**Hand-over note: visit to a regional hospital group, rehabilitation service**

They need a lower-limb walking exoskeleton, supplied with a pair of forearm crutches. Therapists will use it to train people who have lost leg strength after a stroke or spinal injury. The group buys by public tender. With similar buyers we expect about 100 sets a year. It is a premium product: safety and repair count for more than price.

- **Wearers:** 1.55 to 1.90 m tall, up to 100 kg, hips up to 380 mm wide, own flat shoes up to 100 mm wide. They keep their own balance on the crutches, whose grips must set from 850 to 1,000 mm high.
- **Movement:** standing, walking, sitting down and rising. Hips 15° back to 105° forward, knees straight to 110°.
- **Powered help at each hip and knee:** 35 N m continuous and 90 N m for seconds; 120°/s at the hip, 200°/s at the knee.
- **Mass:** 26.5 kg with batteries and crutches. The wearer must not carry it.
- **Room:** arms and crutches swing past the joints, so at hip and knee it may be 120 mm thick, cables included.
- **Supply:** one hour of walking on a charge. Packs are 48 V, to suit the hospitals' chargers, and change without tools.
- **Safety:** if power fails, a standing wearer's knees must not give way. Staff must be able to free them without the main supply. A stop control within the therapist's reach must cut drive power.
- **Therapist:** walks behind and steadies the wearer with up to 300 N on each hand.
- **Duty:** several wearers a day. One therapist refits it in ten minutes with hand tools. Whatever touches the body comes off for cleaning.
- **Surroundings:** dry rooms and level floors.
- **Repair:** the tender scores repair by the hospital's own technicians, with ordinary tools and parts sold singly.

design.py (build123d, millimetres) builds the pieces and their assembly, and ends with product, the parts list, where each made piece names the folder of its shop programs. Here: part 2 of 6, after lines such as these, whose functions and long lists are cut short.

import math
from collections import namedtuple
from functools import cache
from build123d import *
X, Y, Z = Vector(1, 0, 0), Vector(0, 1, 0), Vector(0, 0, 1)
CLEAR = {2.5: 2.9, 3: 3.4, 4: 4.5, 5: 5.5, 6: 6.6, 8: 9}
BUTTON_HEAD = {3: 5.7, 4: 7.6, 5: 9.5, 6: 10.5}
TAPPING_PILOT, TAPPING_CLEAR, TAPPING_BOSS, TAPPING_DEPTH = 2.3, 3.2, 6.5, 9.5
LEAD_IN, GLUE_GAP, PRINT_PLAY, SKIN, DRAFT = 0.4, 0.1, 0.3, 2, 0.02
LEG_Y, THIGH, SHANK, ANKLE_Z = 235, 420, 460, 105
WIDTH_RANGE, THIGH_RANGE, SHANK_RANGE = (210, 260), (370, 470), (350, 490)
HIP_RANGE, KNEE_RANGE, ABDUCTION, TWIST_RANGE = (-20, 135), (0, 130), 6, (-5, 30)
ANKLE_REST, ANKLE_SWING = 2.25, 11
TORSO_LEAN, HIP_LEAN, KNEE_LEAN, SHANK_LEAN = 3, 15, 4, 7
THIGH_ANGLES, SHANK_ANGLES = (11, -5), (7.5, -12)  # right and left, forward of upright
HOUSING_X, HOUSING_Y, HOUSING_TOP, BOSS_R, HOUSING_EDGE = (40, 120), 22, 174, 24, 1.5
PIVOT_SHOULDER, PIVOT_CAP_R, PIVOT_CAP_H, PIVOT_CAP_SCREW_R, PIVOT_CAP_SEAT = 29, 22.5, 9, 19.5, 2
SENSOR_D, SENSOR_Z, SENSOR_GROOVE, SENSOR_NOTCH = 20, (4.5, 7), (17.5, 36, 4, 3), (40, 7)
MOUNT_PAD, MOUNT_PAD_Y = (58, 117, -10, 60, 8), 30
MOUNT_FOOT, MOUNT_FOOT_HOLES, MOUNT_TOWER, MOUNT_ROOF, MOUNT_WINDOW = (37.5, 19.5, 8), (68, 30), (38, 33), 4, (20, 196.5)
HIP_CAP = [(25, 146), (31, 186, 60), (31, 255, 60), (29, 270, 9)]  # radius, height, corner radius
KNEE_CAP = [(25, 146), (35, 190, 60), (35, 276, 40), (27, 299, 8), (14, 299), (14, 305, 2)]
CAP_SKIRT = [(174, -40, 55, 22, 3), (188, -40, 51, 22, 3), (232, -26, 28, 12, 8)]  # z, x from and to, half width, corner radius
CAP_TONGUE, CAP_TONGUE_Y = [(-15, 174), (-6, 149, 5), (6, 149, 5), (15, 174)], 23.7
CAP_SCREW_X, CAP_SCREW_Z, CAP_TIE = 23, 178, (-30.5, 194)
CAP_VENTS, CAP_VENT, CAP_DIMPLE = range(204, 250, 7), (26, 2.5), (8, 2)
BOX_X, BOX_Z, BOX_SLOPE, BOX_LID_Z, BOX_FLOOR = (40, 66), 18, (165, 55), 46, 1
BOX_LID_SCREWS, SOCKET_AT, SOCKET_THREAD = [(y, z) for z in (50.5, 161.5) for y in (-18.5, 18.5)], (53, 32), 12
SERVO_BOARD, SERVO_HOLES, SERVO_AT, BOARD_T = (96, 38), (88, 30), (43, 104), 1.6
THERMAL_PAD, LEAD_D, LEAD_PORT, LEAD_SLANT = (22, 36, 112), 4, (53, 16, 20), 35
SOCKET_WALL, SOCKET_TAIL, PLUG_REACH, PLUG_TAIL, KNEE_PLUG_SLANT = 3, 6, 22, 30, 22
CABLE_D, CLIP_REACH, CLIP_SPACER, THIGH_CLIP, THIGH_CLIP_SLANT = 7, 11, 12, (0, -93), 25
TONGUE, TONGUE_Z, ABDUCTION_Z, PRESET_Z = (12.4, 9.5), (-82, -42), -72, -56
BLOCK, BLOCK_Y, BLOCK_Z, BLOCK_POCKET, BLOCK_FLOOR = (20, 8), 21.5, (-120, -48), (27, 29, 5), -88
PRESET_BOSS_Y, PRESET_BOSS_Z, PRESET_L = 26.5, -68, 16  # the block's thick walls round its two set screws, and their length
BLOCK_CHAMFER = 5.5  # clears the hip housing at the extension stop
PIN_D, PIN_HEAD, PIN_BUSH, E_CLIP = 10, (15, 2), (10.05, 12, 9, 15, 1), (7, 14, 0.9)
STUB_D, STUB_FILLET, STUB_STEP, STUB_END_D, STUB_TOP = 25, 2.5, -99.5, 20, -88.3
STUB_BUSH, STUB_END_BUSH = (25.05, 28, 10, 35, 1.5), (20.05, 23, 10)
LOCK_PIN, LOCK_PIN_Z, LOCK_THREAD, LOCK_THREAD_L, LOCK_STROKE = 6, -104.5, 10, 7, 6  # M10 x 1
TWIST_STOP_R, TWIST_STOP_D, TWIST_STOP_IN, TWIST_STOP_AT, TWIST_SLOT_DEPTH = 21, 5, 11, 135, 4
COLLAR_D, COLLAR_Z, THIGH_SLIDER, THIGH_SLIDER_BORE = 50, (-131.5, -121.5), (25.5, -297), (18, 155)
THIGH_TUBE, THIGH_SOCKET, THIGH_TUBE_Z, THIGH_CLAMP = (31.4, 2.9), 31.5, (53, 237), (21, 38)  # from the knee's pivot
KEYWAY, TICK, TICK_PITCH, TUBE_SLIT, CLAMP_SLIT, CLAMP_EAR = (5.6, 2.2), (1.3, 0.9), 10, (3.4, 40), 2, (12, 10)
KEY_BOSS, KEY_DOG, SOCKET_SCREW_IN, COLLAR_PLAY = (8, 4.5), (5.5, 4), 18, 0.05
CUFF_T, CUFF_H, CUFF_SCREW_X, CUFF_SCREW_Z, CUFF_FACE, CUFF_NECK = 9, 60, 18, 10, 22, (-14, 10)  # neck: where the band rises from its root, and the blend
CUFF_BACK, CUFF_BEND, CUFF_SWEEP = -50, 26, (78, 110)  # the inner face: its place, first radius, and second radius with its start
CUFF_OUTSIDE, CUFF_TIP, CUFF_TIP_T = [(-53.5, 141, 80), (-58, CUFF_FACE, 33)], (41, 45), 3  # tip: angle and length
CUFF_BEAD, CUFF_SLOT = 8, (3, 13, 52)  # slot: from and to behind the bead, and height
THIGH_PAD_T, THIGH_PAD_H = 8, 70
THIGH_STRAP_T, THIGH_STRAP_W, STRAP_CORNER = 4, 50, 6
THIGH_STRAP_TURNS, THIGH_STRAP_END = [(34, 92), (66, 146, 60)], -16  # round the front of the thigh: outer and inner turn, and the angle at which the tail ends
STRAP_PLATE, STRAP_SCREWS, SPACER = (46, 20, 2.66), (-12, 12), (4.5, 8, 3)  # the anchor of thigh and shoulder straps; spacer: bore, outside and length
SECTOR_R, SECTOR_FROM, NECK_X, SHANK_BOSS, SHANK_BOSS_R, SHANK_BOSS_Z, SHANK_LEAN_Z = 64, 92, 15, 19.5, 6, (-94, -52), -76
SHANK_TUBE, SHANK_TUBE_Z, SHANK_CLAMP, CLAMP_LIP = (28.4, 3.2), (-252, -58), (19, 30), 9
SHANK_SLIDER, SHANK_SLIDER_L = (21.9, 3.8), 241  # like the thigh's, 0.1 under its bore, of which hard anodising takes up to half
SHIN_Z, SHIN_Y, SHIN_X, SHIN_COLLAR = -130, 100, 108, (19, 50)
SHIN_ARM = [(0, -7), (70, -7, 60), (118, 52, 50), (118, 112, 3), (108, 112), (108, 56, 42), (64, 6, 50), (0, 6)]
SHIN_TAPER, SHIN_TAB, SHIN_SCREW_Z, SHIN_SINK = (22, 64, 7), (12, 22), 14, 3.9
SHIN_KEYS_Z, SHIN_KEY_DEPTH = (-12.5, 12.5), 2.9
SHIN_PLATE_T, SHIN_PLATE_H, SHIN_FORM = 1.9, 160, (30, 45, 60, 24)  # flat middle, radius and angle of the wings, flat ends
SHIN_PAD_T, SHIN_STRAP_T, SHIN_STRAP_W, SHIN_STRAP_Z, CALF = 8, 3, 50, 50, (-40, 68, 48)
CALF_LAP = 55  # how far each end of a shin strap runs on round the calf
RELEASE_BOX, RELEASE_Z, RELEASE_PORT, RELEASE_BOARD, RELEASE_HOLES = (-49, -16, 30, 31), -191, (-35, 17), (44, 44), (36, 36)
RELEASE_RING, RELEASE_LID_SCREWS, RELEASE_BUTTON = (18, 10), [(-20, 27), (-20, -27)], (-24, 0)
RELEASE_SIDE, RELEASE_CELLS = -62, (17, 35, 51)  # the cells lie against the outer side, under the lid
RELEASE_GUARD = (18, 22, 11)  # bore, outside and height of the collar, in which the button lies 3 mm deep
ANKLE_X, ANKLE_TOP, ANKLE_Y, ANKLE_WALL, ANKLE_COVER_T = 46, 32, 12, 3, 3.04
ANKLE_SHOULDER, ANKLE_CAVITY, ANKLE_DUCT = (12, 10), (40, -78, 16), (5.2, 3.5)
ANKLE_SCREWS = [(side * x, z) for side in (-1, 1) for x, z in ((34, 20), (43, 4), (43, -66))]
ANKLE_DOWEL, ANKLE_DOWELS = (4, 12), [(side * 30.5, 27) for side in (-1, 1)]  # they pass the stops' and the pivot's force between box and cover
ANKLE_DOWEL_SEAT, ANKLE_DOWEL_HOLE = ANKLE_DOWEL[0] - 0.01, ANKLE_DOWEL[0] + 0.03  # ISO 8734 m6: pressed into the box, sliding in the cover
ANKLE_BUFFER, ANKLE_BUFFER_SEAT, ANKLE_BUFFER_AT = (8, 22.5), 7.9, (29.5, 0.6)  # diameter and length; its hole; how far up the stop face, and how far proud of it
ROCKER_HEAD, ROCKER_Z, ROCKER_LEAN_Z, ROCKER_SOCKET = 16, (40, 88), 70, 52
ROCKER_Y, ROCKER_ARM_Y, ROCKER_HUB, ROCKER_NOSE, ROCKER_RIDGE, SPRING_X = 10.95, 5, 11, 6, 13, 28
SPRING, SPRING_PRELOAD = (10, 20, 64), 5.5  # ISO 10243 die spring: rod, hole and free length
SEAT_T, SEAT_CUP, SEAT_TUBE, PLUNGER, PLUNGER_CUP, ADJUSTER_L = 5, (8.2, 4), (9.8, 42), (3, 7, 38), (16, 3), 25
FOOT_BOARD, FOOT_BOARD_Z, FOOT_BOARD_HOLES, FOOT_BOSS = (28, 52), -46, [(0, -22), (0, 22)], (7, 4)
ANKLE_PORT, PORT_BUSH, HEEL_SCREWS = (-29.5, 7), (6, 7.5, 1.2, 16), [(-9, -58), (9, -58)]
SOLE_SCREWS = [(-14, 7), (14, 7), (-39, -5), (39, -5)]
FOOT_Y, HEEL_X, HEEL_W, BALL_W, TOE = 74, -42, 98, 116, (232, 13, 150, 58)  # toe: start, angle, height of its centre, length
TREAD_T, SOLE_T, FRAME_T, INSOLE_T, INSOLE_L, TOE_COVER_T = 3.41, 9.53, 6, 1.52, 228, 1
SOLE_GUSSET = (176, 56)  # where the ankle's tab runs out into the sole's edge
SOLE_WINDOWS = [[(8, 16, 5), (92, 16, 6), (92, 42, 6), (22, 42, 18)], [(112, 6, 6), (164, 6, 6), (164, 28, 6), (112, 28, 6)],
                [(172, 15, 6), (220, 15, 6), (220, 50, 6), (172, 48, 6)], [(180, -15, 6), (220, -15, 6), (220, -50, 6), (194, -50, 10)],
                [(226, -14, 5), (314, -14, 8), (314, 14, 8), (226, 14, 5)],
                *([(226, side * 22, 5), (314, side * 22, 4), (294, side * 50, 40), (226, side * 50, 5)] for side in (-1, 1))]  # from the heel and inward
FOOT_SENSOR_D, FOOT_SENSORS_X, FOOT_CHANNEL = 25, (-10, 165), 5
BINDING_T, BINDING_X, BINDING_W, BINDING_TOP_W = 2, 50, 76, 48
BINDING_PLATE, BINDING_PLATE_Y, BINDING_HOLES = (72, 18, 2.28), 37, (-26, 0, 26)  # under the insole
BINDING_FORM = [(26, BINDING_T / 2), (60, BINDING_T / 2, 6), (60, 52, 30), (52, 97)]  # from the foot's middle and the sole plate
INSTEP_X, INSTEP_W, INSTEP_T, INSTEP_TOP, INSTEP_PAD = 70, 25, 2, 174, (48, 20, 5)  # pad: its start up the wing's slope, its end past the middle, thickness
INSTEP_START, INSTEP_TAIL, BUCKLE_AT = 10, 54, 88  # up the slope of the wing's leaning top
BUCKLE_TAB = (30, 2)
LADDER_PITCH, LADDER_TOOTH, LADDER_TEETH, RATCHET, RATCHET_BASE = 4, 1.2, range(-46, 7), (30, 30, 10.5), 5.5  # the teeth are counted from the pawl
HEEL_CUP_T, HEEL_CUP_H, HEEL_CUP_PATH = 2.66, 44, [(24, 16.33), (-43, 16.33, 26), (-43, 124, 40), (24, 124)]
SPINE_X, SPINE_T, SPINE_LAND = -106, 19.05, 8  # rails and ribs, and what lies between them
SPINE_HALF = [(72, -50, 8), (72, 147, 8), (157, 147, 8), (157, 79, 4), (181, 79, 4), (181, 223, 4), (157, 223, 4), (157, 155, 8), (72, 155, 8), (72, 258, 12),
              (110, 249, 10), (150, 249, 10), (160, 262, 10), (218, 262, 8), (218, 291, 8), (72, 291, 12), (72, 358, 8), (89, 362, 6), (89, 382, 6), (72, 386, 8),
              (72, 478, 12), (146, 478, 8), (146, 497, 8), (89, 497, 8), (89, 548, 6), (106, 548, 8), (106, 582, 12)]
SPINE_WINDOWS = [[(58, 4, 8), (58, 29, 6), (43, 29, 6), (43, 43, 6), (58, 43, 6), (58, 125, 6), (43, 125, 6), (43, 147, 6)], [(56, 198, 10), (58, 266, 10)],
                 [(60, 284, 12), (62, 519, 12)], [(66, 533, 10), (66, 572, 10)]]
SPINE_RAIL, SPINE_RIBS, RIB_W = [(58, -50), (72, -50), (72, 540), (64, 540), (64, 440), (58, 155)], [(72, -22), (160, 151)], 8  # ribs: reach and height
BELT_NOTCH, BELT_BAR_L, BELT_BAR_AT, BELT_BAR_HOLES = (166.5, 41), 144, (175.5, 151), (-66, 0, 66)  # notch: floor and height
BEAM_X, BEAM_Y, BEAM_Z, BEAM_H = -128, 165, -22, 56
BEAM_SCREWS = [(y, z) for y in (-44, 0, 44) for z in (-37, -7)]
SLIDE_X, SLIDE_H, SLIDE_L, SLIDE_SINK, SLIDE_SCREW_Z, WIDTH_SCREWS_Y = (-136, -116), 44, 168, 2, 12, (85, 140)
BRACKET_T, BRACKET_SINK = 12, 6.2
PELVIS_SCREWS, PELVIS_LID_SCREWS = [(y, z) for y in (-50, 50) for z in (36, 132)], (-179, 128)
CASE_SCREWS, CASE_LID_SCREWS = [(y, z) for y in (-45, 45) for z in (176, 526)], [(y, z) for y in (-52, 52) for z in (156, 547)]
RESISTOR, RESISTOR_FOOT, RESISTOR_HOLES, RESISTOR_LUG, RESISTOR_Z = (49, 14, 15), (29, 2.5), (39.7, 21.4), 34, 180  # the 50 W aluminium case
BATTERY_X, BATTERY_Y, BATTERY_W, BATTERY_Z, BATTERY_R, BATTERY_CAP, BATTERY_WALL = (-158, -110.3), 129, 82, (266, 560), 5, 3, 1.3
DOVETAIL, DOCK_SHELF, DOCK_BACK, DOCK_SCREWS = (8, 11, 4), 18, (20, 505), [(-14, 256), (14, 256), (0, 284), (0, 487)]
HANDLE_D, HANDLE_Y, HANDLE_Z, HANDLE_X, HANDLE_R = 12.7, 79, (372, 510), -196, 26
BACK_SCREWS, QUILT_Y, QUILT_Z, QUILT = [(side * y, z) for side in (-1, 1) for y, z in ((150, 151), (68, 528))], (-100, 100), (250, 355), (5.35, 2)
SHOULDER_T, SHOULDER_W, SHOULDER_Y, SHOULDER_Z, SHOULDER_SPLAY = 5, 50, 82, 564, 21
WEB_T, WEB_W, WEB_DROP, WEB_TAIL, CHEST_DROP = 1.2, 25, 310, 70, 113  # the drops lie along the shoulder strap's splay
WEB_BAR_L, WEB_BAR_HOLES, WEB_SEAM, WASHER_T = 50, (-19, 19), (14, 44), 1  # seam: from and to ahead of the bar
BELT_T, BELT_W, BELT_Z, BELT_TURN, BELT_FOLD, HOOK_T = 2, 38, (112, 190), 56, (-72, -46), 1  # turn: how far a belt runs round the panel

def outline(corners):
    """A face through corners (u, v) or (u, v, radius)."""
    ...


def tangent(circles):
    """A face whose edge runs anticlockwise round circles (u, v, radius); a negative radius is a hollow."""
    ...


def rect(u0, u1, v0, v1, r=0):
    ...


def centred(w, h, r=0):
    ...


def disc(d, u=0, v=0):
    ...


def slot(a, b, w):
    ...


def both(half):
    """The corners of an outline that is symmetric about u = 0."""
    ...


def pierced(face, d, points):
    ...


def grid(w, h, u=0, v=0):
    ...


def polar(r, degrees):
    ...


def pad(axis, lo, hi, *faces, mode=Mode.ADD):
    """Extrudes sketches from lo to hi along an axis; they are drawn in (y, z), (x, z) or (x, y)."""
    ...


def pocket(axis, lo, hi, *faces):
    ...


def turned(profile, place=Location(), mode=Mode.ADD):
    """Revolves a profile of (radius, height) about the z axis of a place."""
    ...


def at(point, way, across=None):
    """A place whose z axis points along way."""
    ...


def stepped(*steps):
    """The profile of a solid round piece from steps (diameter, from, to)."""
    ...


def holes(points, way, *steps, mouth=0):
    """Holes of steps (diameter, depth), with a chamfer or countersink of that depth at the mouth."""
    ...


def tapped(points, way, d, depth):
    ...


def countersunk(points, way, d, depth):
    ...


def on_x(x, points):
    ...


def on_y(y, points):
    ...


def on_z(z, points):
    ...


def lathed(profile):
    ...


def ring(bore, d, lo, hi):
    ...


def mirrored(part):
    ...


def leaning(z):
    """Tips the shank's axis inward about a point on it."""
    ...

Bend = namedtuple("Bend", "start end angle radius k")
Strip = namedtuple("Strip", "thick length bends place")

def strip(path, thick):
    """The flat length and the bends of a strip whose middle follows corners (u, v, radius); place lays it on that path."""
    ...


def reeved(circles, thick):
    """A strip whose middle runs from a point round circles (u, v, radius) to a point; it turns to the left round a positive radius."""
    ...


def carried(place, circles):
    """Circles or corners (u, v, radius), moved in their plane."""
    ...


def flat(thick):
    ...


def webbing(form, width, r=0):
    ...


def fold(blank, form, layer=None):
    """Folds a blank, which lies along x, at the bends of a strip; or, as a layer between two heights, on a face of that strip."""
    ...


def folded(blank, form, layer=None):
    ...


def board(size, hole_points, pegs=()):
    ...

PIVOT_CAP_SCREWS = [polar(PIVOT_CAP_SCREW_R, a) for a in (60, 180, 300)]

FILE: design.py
# ======================================================================== drive covers
def pivot_dome():
    with BuildPart() as dome:
        turned([(0, 0), (PIVOT_CAP_R, 0), (PIVOT_CAP_R - 0.2, 5, 2), (PIVOT_CAP_R - 7, PIVOT_CAP_H, 6), (0, PIVOT_CAP_H)])
        extrude([Pos(0, 0, PIVOT_CAP_SEAT) * slot(p, (2 * p[0], 2 * p[1]), 5) for p in PIVOT_CAP_SCREWS], PIVOT_CAP_H, taper=-2, mode=Mode.SUBTRACT)
    return dome.part


def make_pivot_cap():
    dome, (step, roof), room, seat = pivot_dome(), SENSOR_Z, PIVOT_SHOULDER / 2, SENSOR_D / 2
    with BuildPart() as cap:
        add(dome)
        turned([(0, 0), (room + 0.2, 0), (room, step + 1), (seat + 0.2, step + 1), (seat + 0.1, roof), (0, roof)], mode=Mode.SUBTRACT)
        with BuildSketch():
            for middle in (0, 120, 240):
                SlotArc(Edge.make_circle(room + 3.8, start_angle=middle - 40, end_angle=middle + 40), 4.6)
        extrude(amount=step, taper=4, mode=Mode.SUBTRACT)
        loft([Pos(0, 0, z) * rect(0, x, -y, y) for z, x, y in ((0, PIVOT_CAP_R - 1.3, 2.2), (3.5, PIVOT_CAP_R - 1.5, 2.1), (roof, PIVOT_CAP_R - 7, 2))], ruled=True, mode=Mode.SUBTRACT)
        holes(on_z(0, PIVOT_CAP_SCREWS), Z, (CLEAR[2.5], PIVOT_CAP_SEAT))
    return cap.part


def cap_body(profile, wall):
    """The motor cap's outside, or with a wall its room: a round head that blends into a skirt on the housing."""
    rows = profile[:4] if wall else profile
    head = [(r[0] - wall, r[1] - wall * (r is rows[-1]), *(v - wall for v in r[2:])) for r in rows]
    with BuildPart() as body:
        turned([(0, head[0][1]), *head, (0, head[-1][1])])
        loft([Pos(0, 0, z) * rect(x0 + wall, x1 - wall, wall - y, y - wall, r - wall) for z, x0, x1, y, r in CAP_SKIRT], ruled=True)
        below = rect(-60, 60, 100, HOUSING_TOP)
        pocket("Y", -60, 60, below if wall else below - outline(CAP_TONGUE))
        pocket("Y", -CAP_TONGUE_Y, CAP_TONGUE_Y, below)
    return body.part


def motor_cap(profile, side):
    """Half a motor cap: screwed to the motor mount, and to the other half in front of the motor."""
    screws = [(x, CAP_SCREW_Z) for x in (-CAP_SCREW_X, CAP_SCREW_X)]
    outside, room = cap_body(profile, 0), cap_body(profile, SKIN)
    with BuildPart() as cap:
        add(outside)
        add(room, mode=Mode.SUBTRACT)
        pocket("Y", -60, 0.1, rect(-60, 60, 100, 320))
        pad("Y", MOUNT_FOOT[1], HOUSING_Y - 1, *(disc(7, *p) for p in screws))
        holes(on_y(MOUNT_FOOT[1], screws), Y, (CLEAR[3], HOUSING_Y - MOUNT_FOOT[1]), (6.5, 12))
        pad("Y", 0, HOUSING_Y - 2.5, disc(TAPPING_BOSS + 2, *CAP_TIE))
        holes(on_y(0, [CAP_TIE]), Y, *([(TAPPING_PILOT, TAPPING_DEPTH)] if side > 0 else [(TAPPING_CLEAR, SKIN), (6, 30)]))
        pocket("Y", 15, 40, *(Pos(0, z) * centred(*CAP_VENT, 1) for z in CAP_VENTS))
        if profile is KNEE_CAP:
            holes([(0, 0, profile[-1][1])], -Z, CAP_DIMPLE)
    return cap.part if side > 0 else mirrored(cap.part)


def make_hip_cap_a():
    return motor_cap(HIP_CAP, 1)


def make_hip_cap_b():
    return motor_cap(HIP_CAP, -1)


def make_knee_cap_a():
    return motor_cap(KNEE_CAP, 1)


def make_knee_cap_b():
    return motor_cap(KNEE_CAP, -1)


def box_profile(inset, bottom, floor=0):
    return [(BOX_X[0] + floor, bottom), (BOX_X[1] - inset, bottom), (BOX_X[1] - inset, BOX_SLOPE[0]), (BOX_SLOPE[1] - 1.2 * inset, HOUSING_TOP), (BOX_X[0] + floor, HOUSING_TOP)]


def driver_box(socket, way, sensor_sides):
    """The servo board's tray: open to the motor cap above, with the bus socket in one wall."""
    posts = grid(*SERVO_HOLES[::-1], 0, SERVO_AT[1])
    with BuildPart() as box:
        pad("Y", -HOUSING_Y, HOUSING_Y, outline(box_profile(SKIN, BOX_Z)), rect(*BOX_X, BOX_Z, BOX_LID_Z - 0.3))
        fillet([e for e in box.edges().group_by(Axis.Z)[0] if e.center().X > BOX_X[0] + 1], 3)
        pocket("Y", SKIN - HOUSING_Y, HOUSING_Y - SKIN, outline(box_profile(SKIN, BOX_Z + 3, SKIN)))
        pocket("X", BOX_X[0] + BOX_FLOOR, SERVO_AT[0], Pos(0, SERVO_AT[1]) * centred(*SERVO_BOARD[::-1]))  # room for the clipped leads
        pad("X", BOX_X[0], SERVO_AT[0], *(disc(7, *p) for p in posts))
        pad("X", BOX_X[0], BOX_X[1] - SKIN, *(disc(TAPPING_BOSS + 0.3, *p) for p in BOX_LID_SCREWS))
        holes(on_x(SERVO_AT[0], posts), -X, (CLEAR[3], 4))
        holes(on_x(BOX_X[1] - SKIN, BOX_LID_SCREWS), -X, (TAPPING_PILOT, TAPPING_DEPTH))
        turned(stepped((17, 0, SOCKET_WALL)), at(socket, way))
        holes([socket], way, (SOCKET_THREAD + 0.2, SOCKET_WALL))  # for an M12 panel socket
        z, width = SENSOR_NOTCH
        windows = [Pos(side * (HOUSING_Y - SKIN - width / 2), z) * centred(width, width) for side in sensor_sides]
        pocket("X", BOX_X[0], BOX_X[0] + SKIN, Pos(0, THERMAL_PAD[2]) * centred(THERMAL_PAD[0] + 1, THERMAL_PAD[1] + 1), *windows)
    return box.part


HIP_SOCKET, KNEE_SOCKET = (BOX_X[1], 0, SOCKET_AT[1]), (SOCKET_AT[0], -HOUSING_Y, SOCKET_AT[1])
LEAD_WAY = Vector(0, *polar(1, LEAD_SLANT - 90))


def make_hip_driver_box():
    return driver_box(HIP_SOCKET, -X, (-1, 1))


@cache
def make_left_knee_driver_box():
    tray = driver_box(KNEE_SOCKET, Y, (-1,))
    with BuildPart() as box:
        add(tray)
        turned(stepped((LEAD_D + 4, -3, 6)), at(LEAD_PORT, LEAD_WAY))
        turned(stepped((LEAD_D, -6, 8)), at(LEAD_PORT, LEAD_WAY), Mode.SUBTRACT)
    return box.part


def make_right_knee_driver_box():
    return mirrored(make_left_knee_driver_box())


def make_driver_lid():
    with BuildPart() as lid:
        pad("Y", -HOUSING_Y, HOUSING_Y, outline(box_profile(0, BOX_LID_Z)))
        pocket("Y", -HOUSING_Y, HOUSING_Y, outline(box_profile(SKIN, BOX_Z)))
        holes(on_x(BOX_X[1], BOX_LID_SCREWS), -X, (TAPPING_CLEAR, SKIN))
    return lid.part


def make_servo_board():
    return board(SERVO_BOARD, grid(*SERVO_HOLES), [(-43.3, 0)])


# ======================================================================== thigh
TWIST_STOPS = [polar(TWIST_STOP_R, side * TWIST_STOP_AT) for side in (1, -1)]
THIGH_KEY_Z, SHANK_KEY_Z = THIGH_TUBE_Z[1] - THIGH_CLAMP[1] / 2, SHANK_TUBE_Z[0] - CLAMP_LIP + SHANK_CLAMP[1] / 2
CUFF_SCREWS = grid(2 * CUFF_SCREW_X, 2 * CUFF_SCREW_Z)
CUFF_END = Pos(CUFF_BACK + CUFF_SWEEP[0], CUFF_SWEEP[1]) * Rot(0, 0, -CUFF_TIP[0]) * Pos(-CUFF_SWEEP[0] - CUFF_TIP_T / 2, CUFF_TIP[1])
THIGH_TRAVEL = [length - THIGH for length in THIGH_RANGE]
SHANK_TRAVEL = [length - SHANK for length in SHANK_RANGE]
SHANK_SPAN = (SHANK + SHANK_LEAN_Z - ROCKER_LEAN_Z) / math.cos(math.radians(SHANK_LEAN))
ANKLE_IN = SHANK_SPAN * math.sin(math.radians(SHANK_LEAN))
SLIDER_FOOT_Z = SHANK_LEAN_Z - SHANK_SPAN - (ROCKER_LEAN_Z - ROCKER_SOCKET)


def make_abduction_block():
    half, (bottom, top) = BLOCK[0], BLOCK_Z
    with BuildPart() as block:
        pad("Z", bottom, top, centred(2 * half, 2 * BLOCK_Y, BLOCK[1]))
        pad("Z", PRESET_BOSS_Z, top, centred(2 * half, 2 * PRESET_BOSS_Y, BLOCK[1]))
        pocket("Z", BLOCK_FLOOR, top, centred(*BLOCK_POCKET))
        pocket("Y", -PRESET_BOSS_Y, PRESET_BOSS_Y, outline([(-half, top - BLOCK_CHAMFER), (BLOCK_CHAMFER - half, top), (-half, top)]))
        holes([(0, 0, bottom)], Z, (STUB_BUSH[1] - 0.02, STUB_STEP + 0.5 - bottom), (STUB_END_BUSH[1] - 0.02, BLOCK_FLOOR - bottom), mouth=LEAD_IN)
        holes(on_z(bottom, TWIST_STOPS), Z, (TWIST_STOP_D - 0.02, TWIST_STOP_IN + 1), (TWIST_STOP_D - 0.3, TWIST_STOP_IN + 3))
        holes([(-half, 0, ABDUCTION_Z)], X, (PIN_D + 0.02, 2 * half), mouth=LEAD_IN)
        holes([(-half, 0, LOCK_PIN_Z)], X, (LOCK_THREAD, half))
        for side in (-1, 1):
            holes([(0, side * PRESET_BOSS_Y, PRESET_Z)], Y * -side, (8, half))
            holes(on_y(side * BLOCK_Y, [THIGH_CLIP]), Y * -side, (3, half))
    return block.part


def pin_profile(grip):
    """A headed pivot pin with the groove of a DIN 6799 clip."""
    r, (head, t), groove = PIN_D / 2, PIN_HEAD, -grip - 0.1
    end = groove - E_CLIP[2] - 2
    return [(0, end), (r - LEAD_IN, end), (r, end + LEAD_IN), (r, groove - E_CLIP[2] - 0.05), (E_CLIP[0] / 2, groove - E_CLIP[2] - 0.05), (E_CLIP[0] / 2, groove),
            (r, groove), (r, 0), (head / 2, 0), (head / 2, t - 0.6), (head / 2 - 0.6, t), (0, t)]


ANKLE_GRIP = 2 * ANKLE_Y + ANKLE_WALL + ANKLE_COVER_T


def make_abduction_pin():
    return lathed(pin_profile(2 * BLOCK[0]))


def make_ankle_pin():
    return lathed(pin_profile(ANKLE_GRIP))


def keyway_and_scale(d, key_z, travel):
    """The closed keyway, whose ends stop the length setting, and the ticks that it is read by."""
    pocket("Y", -d / 2, KEYWAY[1] - d / 2, slot((0, key_z + travel[0]), (0, key_z + travel[1]), KEYWAY[0]))
    pocket("Y", -d / 2, TICK[1] - d / 2, *(Pos(0, key_z + z) * centred(d, TICK[0]) for z in range(travel[0] + TICK_PITCH, travel[1], TICK_PITCH)))


def thigh_slider_profile():
    (d, end), (under, over), c = THIGH_SLIDER, COLLAR_Z, 1
    return [(0, end), (d / 2 - c, end), (d / 2, end + c), (d / 2, under, 1.4), (COLLAR_D / 2 - c, under), (COLLAR_D / 2, under + c), (COLLAR_D / 2, over - c),
            (COLLAR_D / 2 - c, over), (STUB_D / 2, over, STUB_FILLET), (STUB_D / 2, STUB_STEP - LEAD_IN), (STUB_D / 2 - LEAD_IN, STUB_STEP), (STUB_END_D / 2, STUB_STEP, 0.5),
            (STUB_END_D / 2, STUB_TOP - c), (STUB_END_D / 2 - LEAD_IN, STUB_TOP), (0, STUB_TOP)]


def make_thigh_slider():
    with BuildPart() as slider:
        turned(thigh_slider_profile())
        holes([(0, 0, THIGH_SLIDER[1])], Z, THIGH_SLIDER_BORE)
        tapped([(0, 0, STUB_TOP)], -Z, 5, 10)
        for side in (-1, 1):
            holes([(side * STUB_D / 2, 0, LOCK_PIN_Z)], X * -side, (LOCK_PIN + 0.1, LOCK_STROKE))
        keyway_and_scale(THIGH_SLIDER[0], THIGH_KEY_Z - THIGH, THIGH_TRAVEL)
        with BuildSketch(Plane.XY.offset(COLLAR_Z[1])):  # one stop slot serves the right leg, the other the left
            for start in (TWIST_STOP_AT + TWIST_RANGE[0], 180 - TWIST_STOP_AT - TWIST_RANGE[1]):
                SlotArc(Edge.make_circle(TWIST_STOP_R, start_angle=start, end_angle=start + TWIST_RANGE[1] - TWIST_RANGE[0]), TWIST_STOP_D + 0.2)
        extrude(amount=-TWIST_SLOT_DEPTH, mode=Mode.SUBTRACT)
    return slider.part


def slit_tube(size, span, mouth, key_z, socket_screw, way, dogs=()):
    d, wall = size
    with BuildPart() as tube:
        turned(ring(d - 2 * wall, d, *span))
        pocket("Y", -d / 2, 0, slot((0, mouth), (0, key_z + math.copysign(TUBE_SLIT[1], key_z - mouth)), TUBE_SLIT[0]), disc(8.2, 0, key_z),
               *(disc(KEYWAY[0], 0, z) for z in dogs))
        holes([socket_screw], way, (5.1, d / 2))
    return tube.part


def make_thigh_tube():
    return slit_tube(THIGH_TUBE, THIGH_TUBE_Z, THIGH_TUBE_Z[1], THIGH_KEY_Z, (0, -THIGH_TUBE[0] / 2, THIGH_TUBE_Z[0] + SOCKET_SCREW_IN), Y)


def make_right_shank_tube():
    return slit_tube(SHANK_TUBE, SHANK_TUBE_Z, SHANK_TUBE_Z[0], SHANK_KEY_Z, (-SHANK_TUBE[0] / 2, 0, SHANK_LEAN_Z), X, [SHIN_Z + z for z in SHIN_KEYS_Z])


def make_left_shank_tube():
    return mirrored(make_right_shank_tube())


def clamp_screws(size):
    return [(-size[0] - CLAMP_EAR[0] / 2 + 1, side * size[1] / 4) for side in (-1, 1)]


def collar_outline(size, *more, hollow=5):
    """A clamp collar seen along its tube, with its ears behind and every hollow corner rounded for the cutter."""
    r = size[0]
    with BuildSketch(mode=Mode.PRIVATE) as shape:
        add([disc(2 * r), rect(-r - CLAMP_EAR[0], 0, -CLAMP_EAR[1], CLAMP_EAR[1], 2), *more])
        corners = [v for v in shape.vertices() if abs(math.hypot(v.X, v.Y) - r) < 0.01 and abs(v.Y) > 0.1]
        fillet(corners, hollow)
    return shape.sketch.face()


def collar_features(size, tube):
    holes([(0, 0, size[1] / 2)], -Z, (tube[0] + COLLAR_PLAY, size[1]), mouth=LEAD_IN)
    collar_ears(size)


def collar_ears(size):
    r, h = size
    holes(on_y(-r, clamp_screws(size)), Y, (9, r - CLAMP_EAR[1] + 3), (CLEAR[5], r), (5, 2 * r + 4))
    pocket("Z", -h / 2, h / 2, rect(-r - CLAMP_EAR[0], 0, -CLAMP_SLIT / 2, CLAMP_SLIT / 2))


def key_boss(size):
    return rect(-KEY_BOSS[0], KEY_BOSS[0], -size[0] - KEY_BOSS[1], 0, 2)


def make_thigh_clamp():
    r, h = THIGH_CLAMP
    seat = outline([(-CUFF_SCREW_X - 6, CUFF_FACE, 1), (-CUFF_SCREW_X - 6, CUFF_FACE - 12), (0, 0), (CUFF_SCREW_X + 6, CUFF_FACE - 12, 2), (CUFF_SCREW_X + 6, CUFF_FACE, 1)])
    with BuildPart() as clamp:
        pad("Z", -h / 2, h / 2, collar_outline(THIGH_CLAMP, key_boss(THIGH_CLAMP)), seat,
            outline([(-r - CLAMP_EAR[0], 0), (r, 0), (CUFF_SCREW_X + 6, CUFF_FACE - 12), (CUFF_SCREW_X + 6, CUFF_FACE, 1), (-CUFF_SCREW_X - 6, CUFF_FACE, 1),
                     (-r - CLAMP_EAR[0], CLAMP_EAR[1], 2)]))
        collar_features(THIGH_CLAMP, THIGH_TUBE)
        holes([(0, -r - KEY_BOSS[1], 0)], Y, (8, r))
        tapped(on_y(CUFF_FACE, CUFF_SCREWS), -Y, 5, 9)
    return clamp.part


def shank_clamp(lip_side):
    """A double clamp: as it closes the slit tube on the slider, its lip closes on the slider too."""
    r, h = SHANK_CLAMP
    with BuildPart() as clamp:
        pad("Z", -h / 2, h / 2, collar_outline(SHANK_CLAMP, key_boss(SHANK_CLAMP)))
        holes([(0, 0, -lip_side * h / 2)], Z * lip_side, (SHANK_TUBE[0] + COLLAR_PLAY, h - CLAMP_LIP), mouth=LEAD_IN)
        holes([(0, 0, lip_side * h / 2)], Z * -lip_side, (SHANK_SLIDER[0] + 2 * COLLAR_PLAY, CLAMP_LIP), mouth=LEAD_IN)
        collar_ears(SHANK_CLAMP)
        holes([(0, -r - KEY_BOSS[1], 0)], Y, (8, r))
    return clamp.part


def make_right_shank_clamp():
    return shank_clamp(-1)


def make_left_shank_clamp():
    return shank_clamp(1)


def make_thigh_cuff():
    """Thickest at its root, which is no higher than the clamp and so passes under the slider's collar."""
    front, inner, (neck, blend), (near, far, high) = CUFF_SCREW_X + 6, CUFF_FACE + CUFF_T, CUFF_NECK, CUFF_SLOT
    tip = carried(CUFF_END, [(CUFF_TIP_T / 2, 0, 0), (-CUFF_TIP_T / 2, 0, 0)])
    sweep_corner = (CUFF_BACK, CUFF_SWEEP[1] + CUFF_SWEEP[0] * math.tan(math.radians(CUFF_TIP[0] / 2)), CUFF_SWEEP[0])
    with BuildPart() as cuff:
        with BuildSketch() as plan:
            add([outline([(front, CUFF_FACE, 1), (front, inner, 1), (CUFF_BACK, inner, CUFF_BEND), sweep_corner, *tip, *CUFF_OUTSIDE]), CUFF_END * disc(CUFF_BEAD)])
            fillet(plan.vertices().sort_by_distance((CUFF_END * Pos(0, -CUFF_BEAD / 2)).position)[:2], 8.5)
        extrude(amount=CUFF_H / 2, both=True)
        for side in (-1, 1):
            pocket("Y", CUFF_FACE, inner, outline([(front, side * THIGH_CLAMP[1] / 2), (neck, side * THIGH_CLAMP[1] / 2, blend), (neck, side * CUFF_H), (front, side * CUFF_H)]))
        extrude(CUFF_END * Plane.YZ.location * rect(-far, -near, -high / 2, high / 2, 2.5), CUFF_BEAD, both=True, mode=Mode.SUBTRACT)
        holes(on_y(CUFF_FACE, CUFF_SCREWS), Y, (CLEAR[5], CUFF_T))
        holes([(0, CUFF_FACE, z) for z in STRAP_SCREWS], Y, (4, CUFF_T))
    return cuff.part

def flat_thigh_strap():
    """Of loop-faced strapping. From its anchor under the pad it goes round the thigh and through the slot in the cuff's tip, and its hook tape closes back on it."""
    t, ((x, wide), (u, v, r)) = THIGH_STRAP_T, THIGH_STRAP_TURNS
    middle, root, over, curl = CUFF_FACE + CUFF_T + t / 2, CUFF_BACK + CUFF_BEND, t + HOOK_T, 10
    start = carried(Pos(root, middle + curl) * Rot(0, 0, -24), [(-2 * STRAP_CORNER, -curl, 0), (0, 0, curl)])
    tail = carried(Pos(x, middle + wide) * Rot(0, 0, THIGH_STRAP_END), [(0, 0, -wide - over), (wide + over, -STRAP_CORNER - 1, 0)])
    blank, form = webbing(reeved([*start, (x, middle + wide, wide), (u, v, r), *carried(CUFF_END, [(0, -0.6, -(CUFF_BEAD + t) / 2 - 0.3)]), (u, v, -r - over), *tail], t),
                          THIGH_STRAP_W, STRAP_CORNER)
    for d, points in ((BUTTON_HEAD[5] + 0.5, CUFF_SCREWS), (SPACER[1] + 0.4, [(0, z) for z in STRAP_SCREWS])):
        blank = pierced(blank, d, [(form.bends[0].end - root + x, z) for x, z in points])
    return blank, form


def flat_thigh_pad():
    """Covers the strap's anchor and the cuff's inner face up to the slot, and overhangs its edges."""
    t, (r, start) = THIGH_PAD_T, CUFF_SWEEP
    bed = CUFF_FACE + CUFF_T + SPACER[2] + STRAP_PLATE[2]
    over = HOOK_T + t / 2
    return webbing(reeved([(THIGH_STRAP_TURNS[0][0], bed + t / 2, 0), (CUFF_BACK + HOOK_T + CUFF_BEND, bed + CUFF_BEND, t / 2 - CUFF_BEND), (CUFF_BACK + r, start, over - r),
                           *carried(CUFF_END, [(CUFF_TIP_T / 2 + over, -CUFF_SLOT[1], 0)])], t), THIGH_PAD_H, 12)


def thigh_pad_tape():
    """Hook tape on the cuff alone, so that the strap's anchor lies free once the pad is peeled off."""
    t, (r, start) = HOOK_T, CUFF_SWEEP
    return webbing(reeved([(CUFF_BACK + t / 2, CUFF_FACE + CUFF_T + CUFF_BEND, 0), (CUFF_BACK + r, start, t / 2 - r),
                           *carried(CUFF_END, [((CUFF_TIP_T + t) / 2, -CUFF_SLOT[1], 0)])], t), THIGH_STRAP_W, STRAP_CORNER)


def flat_strap_plate():
    return centred(*STRAP_PLATE[:2], 6), flat(STRAP_PLATE[2])


def make_thigh_strap():
    return folded(*flat_thigh_strap())


def make_thigh_pad():
    return folded(*flat_thigh_pad())


def make_strap_plate():
    """Squeezes a strap across its width, down to the height of two spacers."""
    t = STRAP_PLATE[2]
    with BuildPart() as plate:
        fold(*flat_strap_plate())
        countersunk([(x, 0, t) for x in STRAP_SCREWS], -Z, 4, t)
    return plate.part


# ======================================================================== shank
def make_right_shank_slider():
    d, wall = SHANK_SLIDER
    with BuildPart() as slider:
        turned(ring(d - 2 * wall, d, 0, SHANK_SLIDER_L))
        keyway_and_scale(d, SHANK_KEY_Z - SLIDER_FOOT_Z, SHANK_TRAVEL)
        holes([(-d / 2, 0, ROCKER_LEAN_Z - ROCKER_SOCKET)], X, (5.1, d / 2))
    return slider.part


def make_left_shank_slider():
    return mirrored(make_right_shank_slider())


def make_shin_bracket():
    h, (start, end, thin), (tab_y, tab_z) = SHIN_COLLAR[1] / 2, SHIN_TAPER, SHIN_TAB
    front = SHIN_ARM[2][0]
    with BuildPart() as bracket:
        pad("Z", -h, h, collar_outline(SHIN_COLLAR, outline(SHIN_ARM), key_boss(SHIN_COLLAR), hollow=7))
        for side in (-1, 1):
            pocket("Y", -h, SHIN_Y - tab_y, outline([(start, side * h), (end, side * thin, 30), (front, side * thin), (front, side * h)]))
            pocket("Y", 0, 2 * SHIN_Y, rect(end, front, side * tab_z, side * h))
        collar_features(SHIN_COLLAR, SHANK_TUBE)
        holes([(front, SHIN_Y, z) for z in (-SHIN_SCREW_Z, SHIN_SCREW_Z)], -X, (11, SHIN_SINK), (CLEAR[5], front - SHIN_X))
        holes([(0, -SHIN_COLLAR[0] - KEY_BOSS[1], z) for z in SHIN_KEYS_Z], Y, (8, SHIN_COLLAR[0]))
    return bracket.part


def shin_path(out, ends=SHIN_FORM[3]):
    """The line that lies out from the shin plate's front face."""
    middle, r, angle, _ = SHIN_FORM
    reach = (r + out) * math.tan(math.radians(angle / 2))
    along, back = polar(reach + ends, angle)
    corner = middle / 2 + reach
    return [(SHIN_X + out - back, SHIN_Y - corner - along), (SHIN_X + out, SHIN_Y - corner, r + out), (SHIN_X + out, SHIN_Y + corner, r + out),
            (SHIN_X + out - back, SHIN_Y + corner + along)]


def flat_shin_plate():
    blank, form = webbing(strip(shin_path(-SHIN_PLATE_T / 2), SHIN_PLATE_T), SHIN_PLATE_H, 20)
    return pierced(blank, 6.4, [(form.length / 2, z) for z in (-SHIN_SCREW_Z, SHIN_SCREW_Z)]), form  # for M5 clinch nuts


def flat_shin_pad():
    return webbing(strip(shin_path(-SHIN_PLATE_T - SHIN_PAD_T / 2, SHIN_FORM[3] + 2), SHIN_PAD_T), SHIN_PLATE_H + 6, 22)


def flat_shin_strap():
    """Of loop-faced strapping. Its ends lap behind the calf, where the hook tape of the outer one closes on the inner."""
    t, (back, half, r), (middle, bend, angle, ends) = SHIN_STRAP_T, CALF, SHIN_FORM
    over, edge = r + t + HOOK_T, 12
    near, far = (Pos(back + r, SHIN_Y + side * (half - r)) * Rot(0, 0, -side * CALF_LAP) for side in (-1, 1))
    plate = [c for side in (-1, 1) for c in carried(Pos(SHIN_X - bend, SHIN_Y + side * middle / 2) * Rot(0, 0, side * angle),
                                                    [(0, 0, bend + t / 2), (bend + t / 2 - edge, side * (ends + 2), edge)][::side])]
    path = [*carried(far, [(-r, STRAP_CORNER + 0.5, 0), (0, 0, r)]), *carried(near, [(0, 0, r)]), *plate,
            *carried(far, [(0, 0, over)]), *carried(near, [(0, 0, over), (-over, -STRAP_CORNER - 0.5, 0)])]
    return webbing(reeved(path, t), SHIN_STRAP_W, STRAP_CORNER)


def make_shin_plate():
    return folded(*flat_shin_plate())


def make_shin_pad():
    return folded(*flat_shin_pad())


def make_shin_strap():
    return folded(*flat_shin_strap())


RELEASE_BOARD_X = RELEASE_BOX[1] - 8
RELEASE_CLAMP = (RELEASE_RING[0] + 4, -2.8, 0)


def make_release_box():
    back, front, y, z = RELEASE_BOX
    (r, h), (thick, wide, high), (well, guard, rim) = RELEASE_RING, RELEASE_CELLS, RELEASE_GUARD
    bed, edge = back + SKIN + thick + PRINT_PLAY, RELEASE_SIDE + SKIN + wide + PRINT_PLAY
    with BuildPart() as box:
        pad("X", back + SKIN, front, rect(RELEASE_SIDE, y, -z, z, 4))
        pad("Z", -h, h, disc(2 * r), rect(0, r + 9, RELEASE_CLAMP[1], 10, 2), rect(front - 1, 0, -12, 12))
        pocket("X", back, front - SKIN, rect(edge, y - SKIN, SKIN - z, z - SKIN, 2), rect(RELEASE_SIDE + SKIN, 0, -high / 2 - 0.2, high / 2 + 0.2))
        for rib in (-thick, thick):
            pad("Z", rib - 1, rib + 1, rect(bed, front, RELEASE_SIDE + 1, edge + 1.5), rect(bed - thick / 2, front, edge, edge + 1.5))
        pad("X", back + SKIN, front, *(disc(TAPPING_BOSS, *p) for p in RELEASE_LID_SCREWS))
        pad("X", RELEASE_BOARD_X, front, *(disc(TAPPING_BOSS, *p) for p in grid(*RELEASE_HOLES)))
        holes(on_x(back + SKIN, RELEASE_LID_SCREWS), X, (TAPPING_PILOT, TAPPING_DEPTH))
        holes(on_x(RELEASE_BOARD_X, grid(*RELEASE_HOLES)), X, (TAPPING_PILOT, 7))
        pocket("Z", -h, h, disc(SHANK_TUBE[0] + 0.05), rect(0, 2 * r, -0.75, 0.75))
        holes([RELEASE_CLAMP], Y, (TAPPING_CLEAR, -RELEASE_CLAMP[1]), (TAPPING_PILOT, 2 * r))
        holes(on_z(z, [RELEASE_PORT]), -Z, (LEAD_D, 2 * z))
        turned([(0, -SKIN), (guard / 2, -SKIN), (guard / 2, rim, 1), (0, rim)], at(*on_y(RELEASE_SIDE, [RELEASE_BUTTON]), -Y))
        holes(on_y(RELEASE_SIDE - rim, [RELEASE_BUTTON]), Y, (well, rim), (7.2, rim + SKIN))
    return box.part


def flat_release_lid():
    return pierced(rect(RELEASE_SIDE, RELEASE_BOX[2], -RELEASE_BOX[3], RELEASE_BOX[3], 4), TAPPING_CLEAR, RELEASE_LID_SCREWS), flat(SKIN)


def make_release_lid():
    return folded(*flat_release_lid())


def make_release_board():
    return board(RELEASE_BOARD, grid(*RELEASE_HOLES))


# ======================================================================== ankle and foot
SOLE_TOP = TREAD_T + SOLE_T
ANKLE_BOTTOM = SOLE_TOP - ANKLE_Z
SPRING_L = SPRING[2] - SPRING_PRELOAD
SPRING_SEAT_Z = -ROCKER_NOSE - PLUNGER[0] - SPRING_L
SPRING_STROKE = SPRING_X * math.sin(math.radians(SHANK_ANGLES[0] + ANKLE_REST))


def ankle_outline():
    across, down = ANKLE_SHOULDER
    return outline(both([(ANKLE_X, ANKLE_BOTTOM), (ANKLE_X, ANKLE_TOP - down - across, 10), (ANKLE_X - across, ANKLE_TOP, 6)]))


def stop_lean(side):
    """How far the flank of the rocker's neck leans from upright at the toe's (1) or the heel's (-1) end of the swing."""
    flank = math.atan2(ROCKER_HEAD, ROCKER_Z[0]) - math.asin(ROCKER_HUB / math.hypot(ROCKER_HEAD, ROCKER_Z[0]))
    return math.degrees(flank) + ANKLE_SWING + side * ANKLE_REST


def on_stop(side, z):
    cos, sin = polar(1, stop_lean(side))
    return side * (ROCKER_HUB + z * sin) / cos, z


ANKLE_BUFFERS = [carried(Rot(0, 0, -side * stop_lean(side)), [(side * (ROCKER_HUB + ANKLE_BUFFER[0] / 2 - ANKLE_BUFFER_AT[1]), ANKLE_BUFFER_AT[0], 0)])[0][:2] for side in (-1, 1)]


@cache
def make_right_ankle_box():
    """The sides of its mouth are the stops: the rocker's neck presses a buffer in, then lies flat on them, with both springs inside their travel."""
    (x, floor, roof), back, duct = ANKLE_CAVITY, ANKLE_Y + ANKLE_WALL, ANKLE_DUCT[0]
    walls = [[(side * duct, ANKLE_BOTTOM), (side * duct, floor), (side * x, floor, 3.5), (side * x, roof, 8), (*on_stop(side, roof), 3), on_stop(side, ANKLE_TOP)] for side in (1, -1)]
    with BuildPart() as box:
        pad("Y", -ANKLE_Y, back, ankle_outline())
        pocket("Y", -ANKLE_Y, ANKLE_Y, outline(walls[0] + walls[1][::-1]))
        holes(on_y(-ANKLE_Y, ANKLE_BUFFERS), Y, (ANKLE_BUFFER_SEAT, 2 * ANKLE_Y))
        posts = [(u, v + FOOT_BOARD_Z) for u, v in FOOT_BOARD_HOLES]
        pad("Y", ANKLE_Y - FOOT_BOSS[1], ANKLE_Y, *(disc(FOOT_BOSS[0], *p) for p in posts))
        holes(on_y(back, posts), -Y, (3, ANKLE_WALL + FOOT_BOSS[1]))
        holes(on_y(back, HEEL_SCREWS), -Y, (3, ANKLE_WALL))
        holes([(0, ANKLE_Y, 0)], Y, (PIN_D + 0.02, ANKLE_WALL), mouth=LEAD_IN)
        tapped(on_y(-ANKLE_Y, ANKLE_SCREWS), Y, 3, 9)
        holes(on_y(-ANKLE_Y, ANKLE_DOWELS), Y, (ANKLE_DOWEL_SEAT, ANKLE_DOWEL[1] - 2.5), (ANKLE_DOWEL[0] - 0.3, ANKLE_DOWEL[1] - 0.5))
        tapped(on_z(ANKLE_BOTTOM, SOLE_SCREWS), Z, 5, 9.5)
        holes([(u, 0, ANKLE_BOTTOM) for u in (-SPRING_X, SPRING_X)], Z, (8, floor - ANKLE_BOTTOM))
        holes(on_z(ANKLE_TOP, [ANKLE_PORT]), -Z, (PORT_BUSH[0], ANKLE_TOP - roof + 2))
        pocket("Y", ANKLE_Y, back, rect(-duct, duct, ANKLE_BOTTOM, ANKLE_BOTTOM + ANKLE_DUCT[1]))
    return box.part


def make_left_ankle_box():
    return mirrored(make_right_ankle_box())


def make_ankle_buffer():
    return lathed(stepped((ANKLE_BUFFER[0], 0, ANKLE_BUFFER[1])))


def flat_ankle_cover():
    return ankle_outline(), flat(ANKLE_COVER_T)


def make_ankle_cover():
    with BuildPart() as cover:
        fold(*flat_ankle_cover())
        holes([(0, 0, ANKLE_COVER_T)], -Z, (PIN_D + 0.02, ANKLE_COVER_T))
        holes(on_z(ANKLE_COVER_T, ANKLE_DOWELS), -Z, (ANKLE_DOWEL_HOLE, ANKLE_COVER_T))
        countersunk(on_z(ANKLE_COVER_T, ANKLE_SCREWS), -Z, 3, ANKLE_COVER_T)
    return cover.part


def make_ankle_rocker():
    root, top = ROCKER_Z
    with BuildPart() as rocker:
        pad("Y", -ROCKER_Y, ROCKER_Y, tangent([(0, 0, ROCKER_HUB), (ROCKER_HEAD, root, 0), (-ROCKER_HEAD, root, 0)]))
        with BuildSketch(Plane.XZ):
            add([tangent([(0, 0, ROCKER_HUB), (ROCKER_HEAD, root, 0), (-ROCKER_HEAD, root, 0)]), disc(2 * ROCKER_NOSE, SPRING_X), disc(2 * ROCKER_NOSE, -SPRING_X),
                 outline(both([(SPRING_X, 0), (SPRING_X, ROCKER_NOSE - 0.5), (ROCKER_HUB, ROCKER_RIDGE)]))])
            offset(amount=2.5)
            offset(amount=-2.5)
        extrude(amount=ROCKER_ARM_Y, both=True)
        pad("Z", root, top, centred(2 * ROCKER_HEAD, 2 * ROCKER_HEAD, ROCKER_HEAD - ROCKER_Y))
        turned(stepped((SHANK_SLIDER[0] + GLUE_GAP, ROCKER_SOCKET, top + 10)), leaning(ROCKER_LEAN_Z), Mode.SUBTRACT)
        holes([(0, -ROCKER_Y, 0)], Y, (PIN_BUSH[1] - 0.02, 2 * ROCKER_Y), mouth=LEAD_IN)
        for side in (-1, 1):
            holes([(side * ROCKER_HEAD, 0, ROCKER_LEAN_Z)], X * -side, (5, ROCKER_HEAD))
    return rocker.part


def spring_seat_profile():
    """Its cup is a socket on the adjuster, and its tube guides spring and plunger."""
    r, (d, h), (cup, depth), bore = SPRING[1] / 2, SEAT_TUBE, SEAT_CUP, PLUNGER[1] / 2 + 0.1
    return [(0, depth - SEAT_T), (cup / 2, depth - SEAT_T), (cup / 2, -SEAT_T), (r - 2, -SEAT_T), (r, 2 - SEAT_T), (r, 0), (d / 2, 0), (d / 2, h - 1), (d / 2 - LEAD_IN, h), (bore, h), (bore, 8), (0, 8)]


def spring_plunger_profile():
    """Its cup takes the rocker's nose, so that the stack is located at both ends."""
    r, (t, d, length), (cup, depth) = SPRING[1] / 2, PLUNGER, PLUNGER_CUP
    return [(0, -length), (d / 2 - LEAD_IN, -length), (d / 2, 1 - length), (d / 2, -5), (SEAT_TUBE[0] / 2, -4), (SEAT_TUBE[0] / 2, 0), (r, 0),
            (r, t + depth), (cup / 2, t + depth), (cup / 2, t), (0, t)]


def make_spring_seat():
    return lathed(spring_seat_profile())


def make_spring_plunger():
    return lathed(spring_plunger_profile())


def ankle_spring(length):
    return lathed(ring(*SPRING[:2], 0, length))


def make_foot_board():
    return board(FOOT_BOARD, FOOT_BOARD_HOLES)


def foot_outline(length, toe_r):
    """The sole from the heel forward, about the foot's middle."""
    half = [(0, HEEL_W / 2, 40), (110, HEEL_W / 2, 100), (185, BALL_W / 2, 100), (length, BALL_W / 2, toe_r)]
    return outline([*half, *((u, -v, r) for u, v, r in reversed(half))])


def toe_form(top, thick):
    start, angle, centre, length = TOE
    end = start + math.radians(angle) * (centre - top + thick / 2)
    return Strip(thick, end + length, [Bend(start, end, angle, centre - top, 0.5)], Pos(HEEL_X, 0, top - thick))


def flat_tread():
    form = toe_form(TREAD_T, TREAD_T)
    return foot_outline(form.length, 52), form


def sole_points(points, hand):
    return [(x - HEEL_X, hand * (y - FOOT_Y)) for x, y in points]


def flat_sole_plate(hand):
    """Solid from the ankle's tab to the ball of the foot, where it carries the moment of rolling over."""
    form, (reach, edge) = toe_form(SOLE_TOP, SOLE_T), SOLE_GUSSET
    back, front, side = -ANKLE_X - HEEL_X, ANKLE_X - HEEL_X + 4, -ANKLE_Y - ANKLE_COVER_T - FOOT_Y
    tab, *windows = (outline([(u, hand * v, r) for u, v, r in corners])
                     for corners in ([(back, side, 3), (front, side, 20), (reach, -edge, 0), (reach, 0, 0), (back, 0, 3)], *SOLE_WINDOWS))
    blank = (foot_outline(form.length, 52) + tab - windows).face()
    return pierced(blank, CLEAR[8], sole_points([(-SPRING_X, 0), (SPRING_X, 0)], hand)), form


BINDING_MIDDLE = BINDING_X + BINDING_W / 2 - HEEL_X
BINDING_SCREWS = [(BINDING_MIDDLE + x, side * BINDING_PLATE_Y) for side in (-1, 1) for x in BINDING_HOLES]


def sole_plate(hand):
    with BuildPart() as plate:
        fold(*flat_sole_plate(hand))
        countersunk(on_z(0, sole_points(SOLE_SCREWS, hand)), Z, 5, SOLE_T)
        holes(on_z(0, BINDING_SCREWS), Z, (3, SOLE_T))
    return plate.part


def make_right_sole_plate():
    return sole_plate(1)


def make_left_sole_plate():
    return sole_plate(-1)


def flat_sensor_frame():
    heel, toe = (x - HEEL_X for x in FOOT_SENSORS_X)
    ways = [disc(FOOT_SENSOR_D + 1, heel), disc(FOOT_SENSOR_D + 1, toe), slot((toe, 0), (heel + 40, 0), FOOT_CHANNEL),
            slot((heel + 40, 0), (-HEEL_X, -30), FOOT_CHANNEL), slot((heel, 0), (heel, -20), FOOT_CHANNEL), slot((heel, -20), (-HEEL_X, -30), FOOT_CHANNEL),
            slot((-HEEL_X, -28), (-HEEL_X, -HEEL_W), 2 * FOOT_CHANNEL),
            *(Pos(BINDING_MIDDLE, side * (BINDING_FORM[0][0] - 1 + HEEL_W / 2)) * centred(BINDING_W + 2, HEEL_W, 3) for side in (-1, 1))]
    blank = foot_outline(INSOLE_L, 8)
    for way in ways:
        blank -= way
    return blank.face(), flat(FRAME_T)


def flat_insole():
    return foot_outline(INSOLE_L, 8), flat(INSOLE_T)


def flat_toe_cover():
    form = toe_form(SOLE_TOP + TOE_COVER_T, TOE_COVER_T)
    return (foot_outline(form.length, 52) & rect(INSOLE_L, form.length + 1, -BALL_W, BALL_W)).face(), form


def flat_binding(hand):
    """The wing on the right (1) or left (-1) of a shoe. Its tab is clamped to the sole plate, clear of the insole, so that all weight passes the sensors."""
    form = strip([(-hand * y, *rest) for y, *rest in BINDING_FORM], BINDING_T)
    blank = outline([(0, 0, 3), (0, -BINDING_W, 3), (form.bends[1].end + 8, -BINDING_W, 20), (form.length, -BINDING_TOP_W, 10), (form.length, 0, 10)])
    return pierced(blank, CLEAR[3], [(BINDING_PLATE_Y - BINDING_FORM[0][0], x - BINDING_W / 2) for x in BINDING_HOLES]), form


def flat_binding_plate():
    return centred(*BINDING_PLATE[:2], 4), flat(BINDING_PLATE[2])


WING_WAY = (Vector(BINDING_FORM[3]) - Vector(BINDING_FORM[2][:2])).normalized()


def on_wing(along, out):
    """A point on the leaning top of the binding's wing."""
    return Vector(BINDING_FORM[2][:2]) + WING_WAY * along + WING_WAY.cross(Z) * (BINDING_T / 2 + out)


def up_wing(point, z):
    """How far from the foot's middle the wing's slope through a point is at a height."""
    return point.X + WING_WAY.X * (z - point.Y) / WING_WAY.Y


def flat_instep_pad():
    """Lines the buckle's tab and runs on over the instep; the ladder strap slides over it."""
    start, reach, t = INSTEP_PAD
    foot, top = on_wing(start, -t / 2), INSTEP_TOP - (INSTEP_T + t) / 2
    form = strip([(foot.X, foot.Y), (up_wing(foot, top), top, 12), (-reach, top)], t)
    side = BINDING_X - INSTEP_X
    return pierced(rect(0, form.length, side, -side, 14), 13, [(BUCKLE_AT - start, 0)]), form


def flat_buckle_tab():
    """Sewn to the outer wing; the ratchet is screwed to its top."""
    w, t = BUCKLE_TAB
    return pierced(rect(-w / 2, w / 2, INSTEP_START - BUCKLE_AT, RATCHET[1] / 2, 6), 4.1, [(0, 0)]), flat(t)


def flat_heel_cup():
    blank, form = webbing(strip(HEEL_CUP_PATH, HEEL_CUP_T), HEEL_CUP_H, 10)
    return pierced(blank, CLEAR[3], [(HEEL_CUP_PATH[0][0] - x, 0) for x, _ in HEEL_SCREWS]), form


def make_tread():
    return folded(*flat_tread())


def make_sensor_frame():
    return folded(*flat_sensor_frame())


def make_insole():
    return folded(*flat_insole())


def make_toe_cover():
    return folded(*flat_toe_cover())


def make_buckle_tab():
    return folded(*flat_buckle_tab())


def make_right_binding():
    return folded(*flat_binding(1))


def make_left_binding():
    return folded(*flat_binding(-1))


def make_binding_plate():
    t = BINDING_PLATE[2]
    with BuildPart() as plate:
        fold(*flat_binding_plate())
        countersunk([(x, 0, t) for x in BINDING_HOLES], -Z, 3, t)
    return plate.part


def make_instep_pad():
    return folded(*flat_instep_pad())


def make_heel_cup():
    return folded(*flat_heel_cup())


# ======================================================================== torso frame
SPINE_FRONT, LAND_X = SPINE_X + SPINE_T, SPINE_X + SPINE_LAND
BRACKET_Y = LEG_Y - MOUNT_PAD_Y - BRACKET_T
HANDLE_FEET = [(side * HANDLE_Y, z) for side in (-1, 1) for z in HANDLE_Z]
DOCK_FEET = [(side * BATTERY_Y + y, z) for side in (-1, 1) for y, z in DOCK_SCREWS]
SHOULDER_FEET = carried(Pos(SHOULDER_Y, SHOULDER_Z) * Rot(0, 0, SHOULDER_SPLAY), [*((y, 0, 0) for y in STRAP_SCREWS), *((y, -WEB_DROP, 0) for y in WEB_BAR_HOLES)])
HARNESS_FEET = [(side * y, z) for side in (-1, 1) for y, z, _ in SHOULDER_FEET + carried(Pos(*BELT_BAR_AT), [(0, z, 0) for z in BELT_BAR_HOLES])]
RESISTOR_SCREWS = grid(*RESISTOR_HOLES, 0, RESISTOR_Z)[::3]
HIP_DRIVE = Rot(0, -HIP_LEAN - TORSO_LEAN, 0) * Rot(0, 0, 180)


def from_drive(points):
    """Points of the hip drive's side, as the torso sees them."""
    return [(p.X, p.Z) for p in ((HIP_DRIVE * Pos(x, 0, z)).position for x, z in points)]


def flat_spine():
    return (outline(both(SPINE_HALF)) - [outline(both(window)) for window in SPINE_WINDOWS]).face(), flat(SPINE_T)


def make_spine():
    """Two deep rails carry the hips' torque up the back, and a cross rib takes it out to the belts."""
    floor, high = BELT_NOTCH
    with BuildPart() as spine:
        fold(*flat_spine())
        with BuildSketch(Plane.XY.offset(SPINE_LAND)):
            add([outline([(side * y, z) for y, z in SPINE_RAIL]) for side in (-1, 1)] + [Pos(0, z) * centred(2 * y, RIB_W) for y, z in SPINE_RIBS])
            fillet([v for v in vertices() if abs(v.X) <= SPINE_RAIL[1][0] and abs(v.Y) < SPINE_RAIL[4][1] and v.Y > SPINE_RAIL[0][1]], RIB_W)
            add(rect(-250, 250, -100, 600) - faces(), mode=Mode.REPLACE)
        extrude(amount=SPINE_T, mode=Mode.SUBTRACT)
        pocket("Z", 0, SPINE_LAND, *(Pos(side * (floor + high / 2), z) * centred(high, high, 2.5) for side in (-1, 1) for z in BELT_Z))
        holes(on_z(SPINE_T, HANDLE_FEET), -Z, (2 * RIB_W + 1, SPINE_T - SPINE_LAND))
        countersunk(on_z(SPINE_LAND, BEAM_SCREWS + HANDLE_FEET), -Z, 6, SPINE_LAND)
        holes(on_z(0, PELVIS_SCREWS + CASE_SCREWS + DOCK_FEET + HARNESS_FEET), Z, (4, SPINE_LAND))
        holes(on_z(0, RESISTOR_SCREWS), Z, (3, SPINE_LAND))
        tapped(on_z(SPINE_T, BACK_SCREWS), -Z, 4, 9)
    return spine.part


def make_pelvic_beam():
    with BuildPart() as beam:
        pad("X", BEAM_X, SPINE_X, Pos(0, BEAM_Z) * centred(2 * BEAM_Y, BEAM_H, 4))
        pocket("X", BEAM_X, SLIDE_X[1], Pos(0, BEAM_Z) * centred(2 * BEAM_Y, SLIDE_H + 0.15))
        holes(on_x(SPINE_X, BEAM_SCREWS), -X, (6, SPINE_X - SLIDE_X[1]))
        holes([(SPINE_X, side * y, BEAM_Z) for side in (-1, 1) for y in WIDTH_SCREWS_Y], -X, (8, SPINE_X - SLIDE_X[1]))
    return beam.part


SLIDE_SCREWS = [(sum(SLIDE_X) / 2, BEAM_Z + z) for z in (-SLIDE_SCREW_Z, SLIDE_SCREW_Z)]
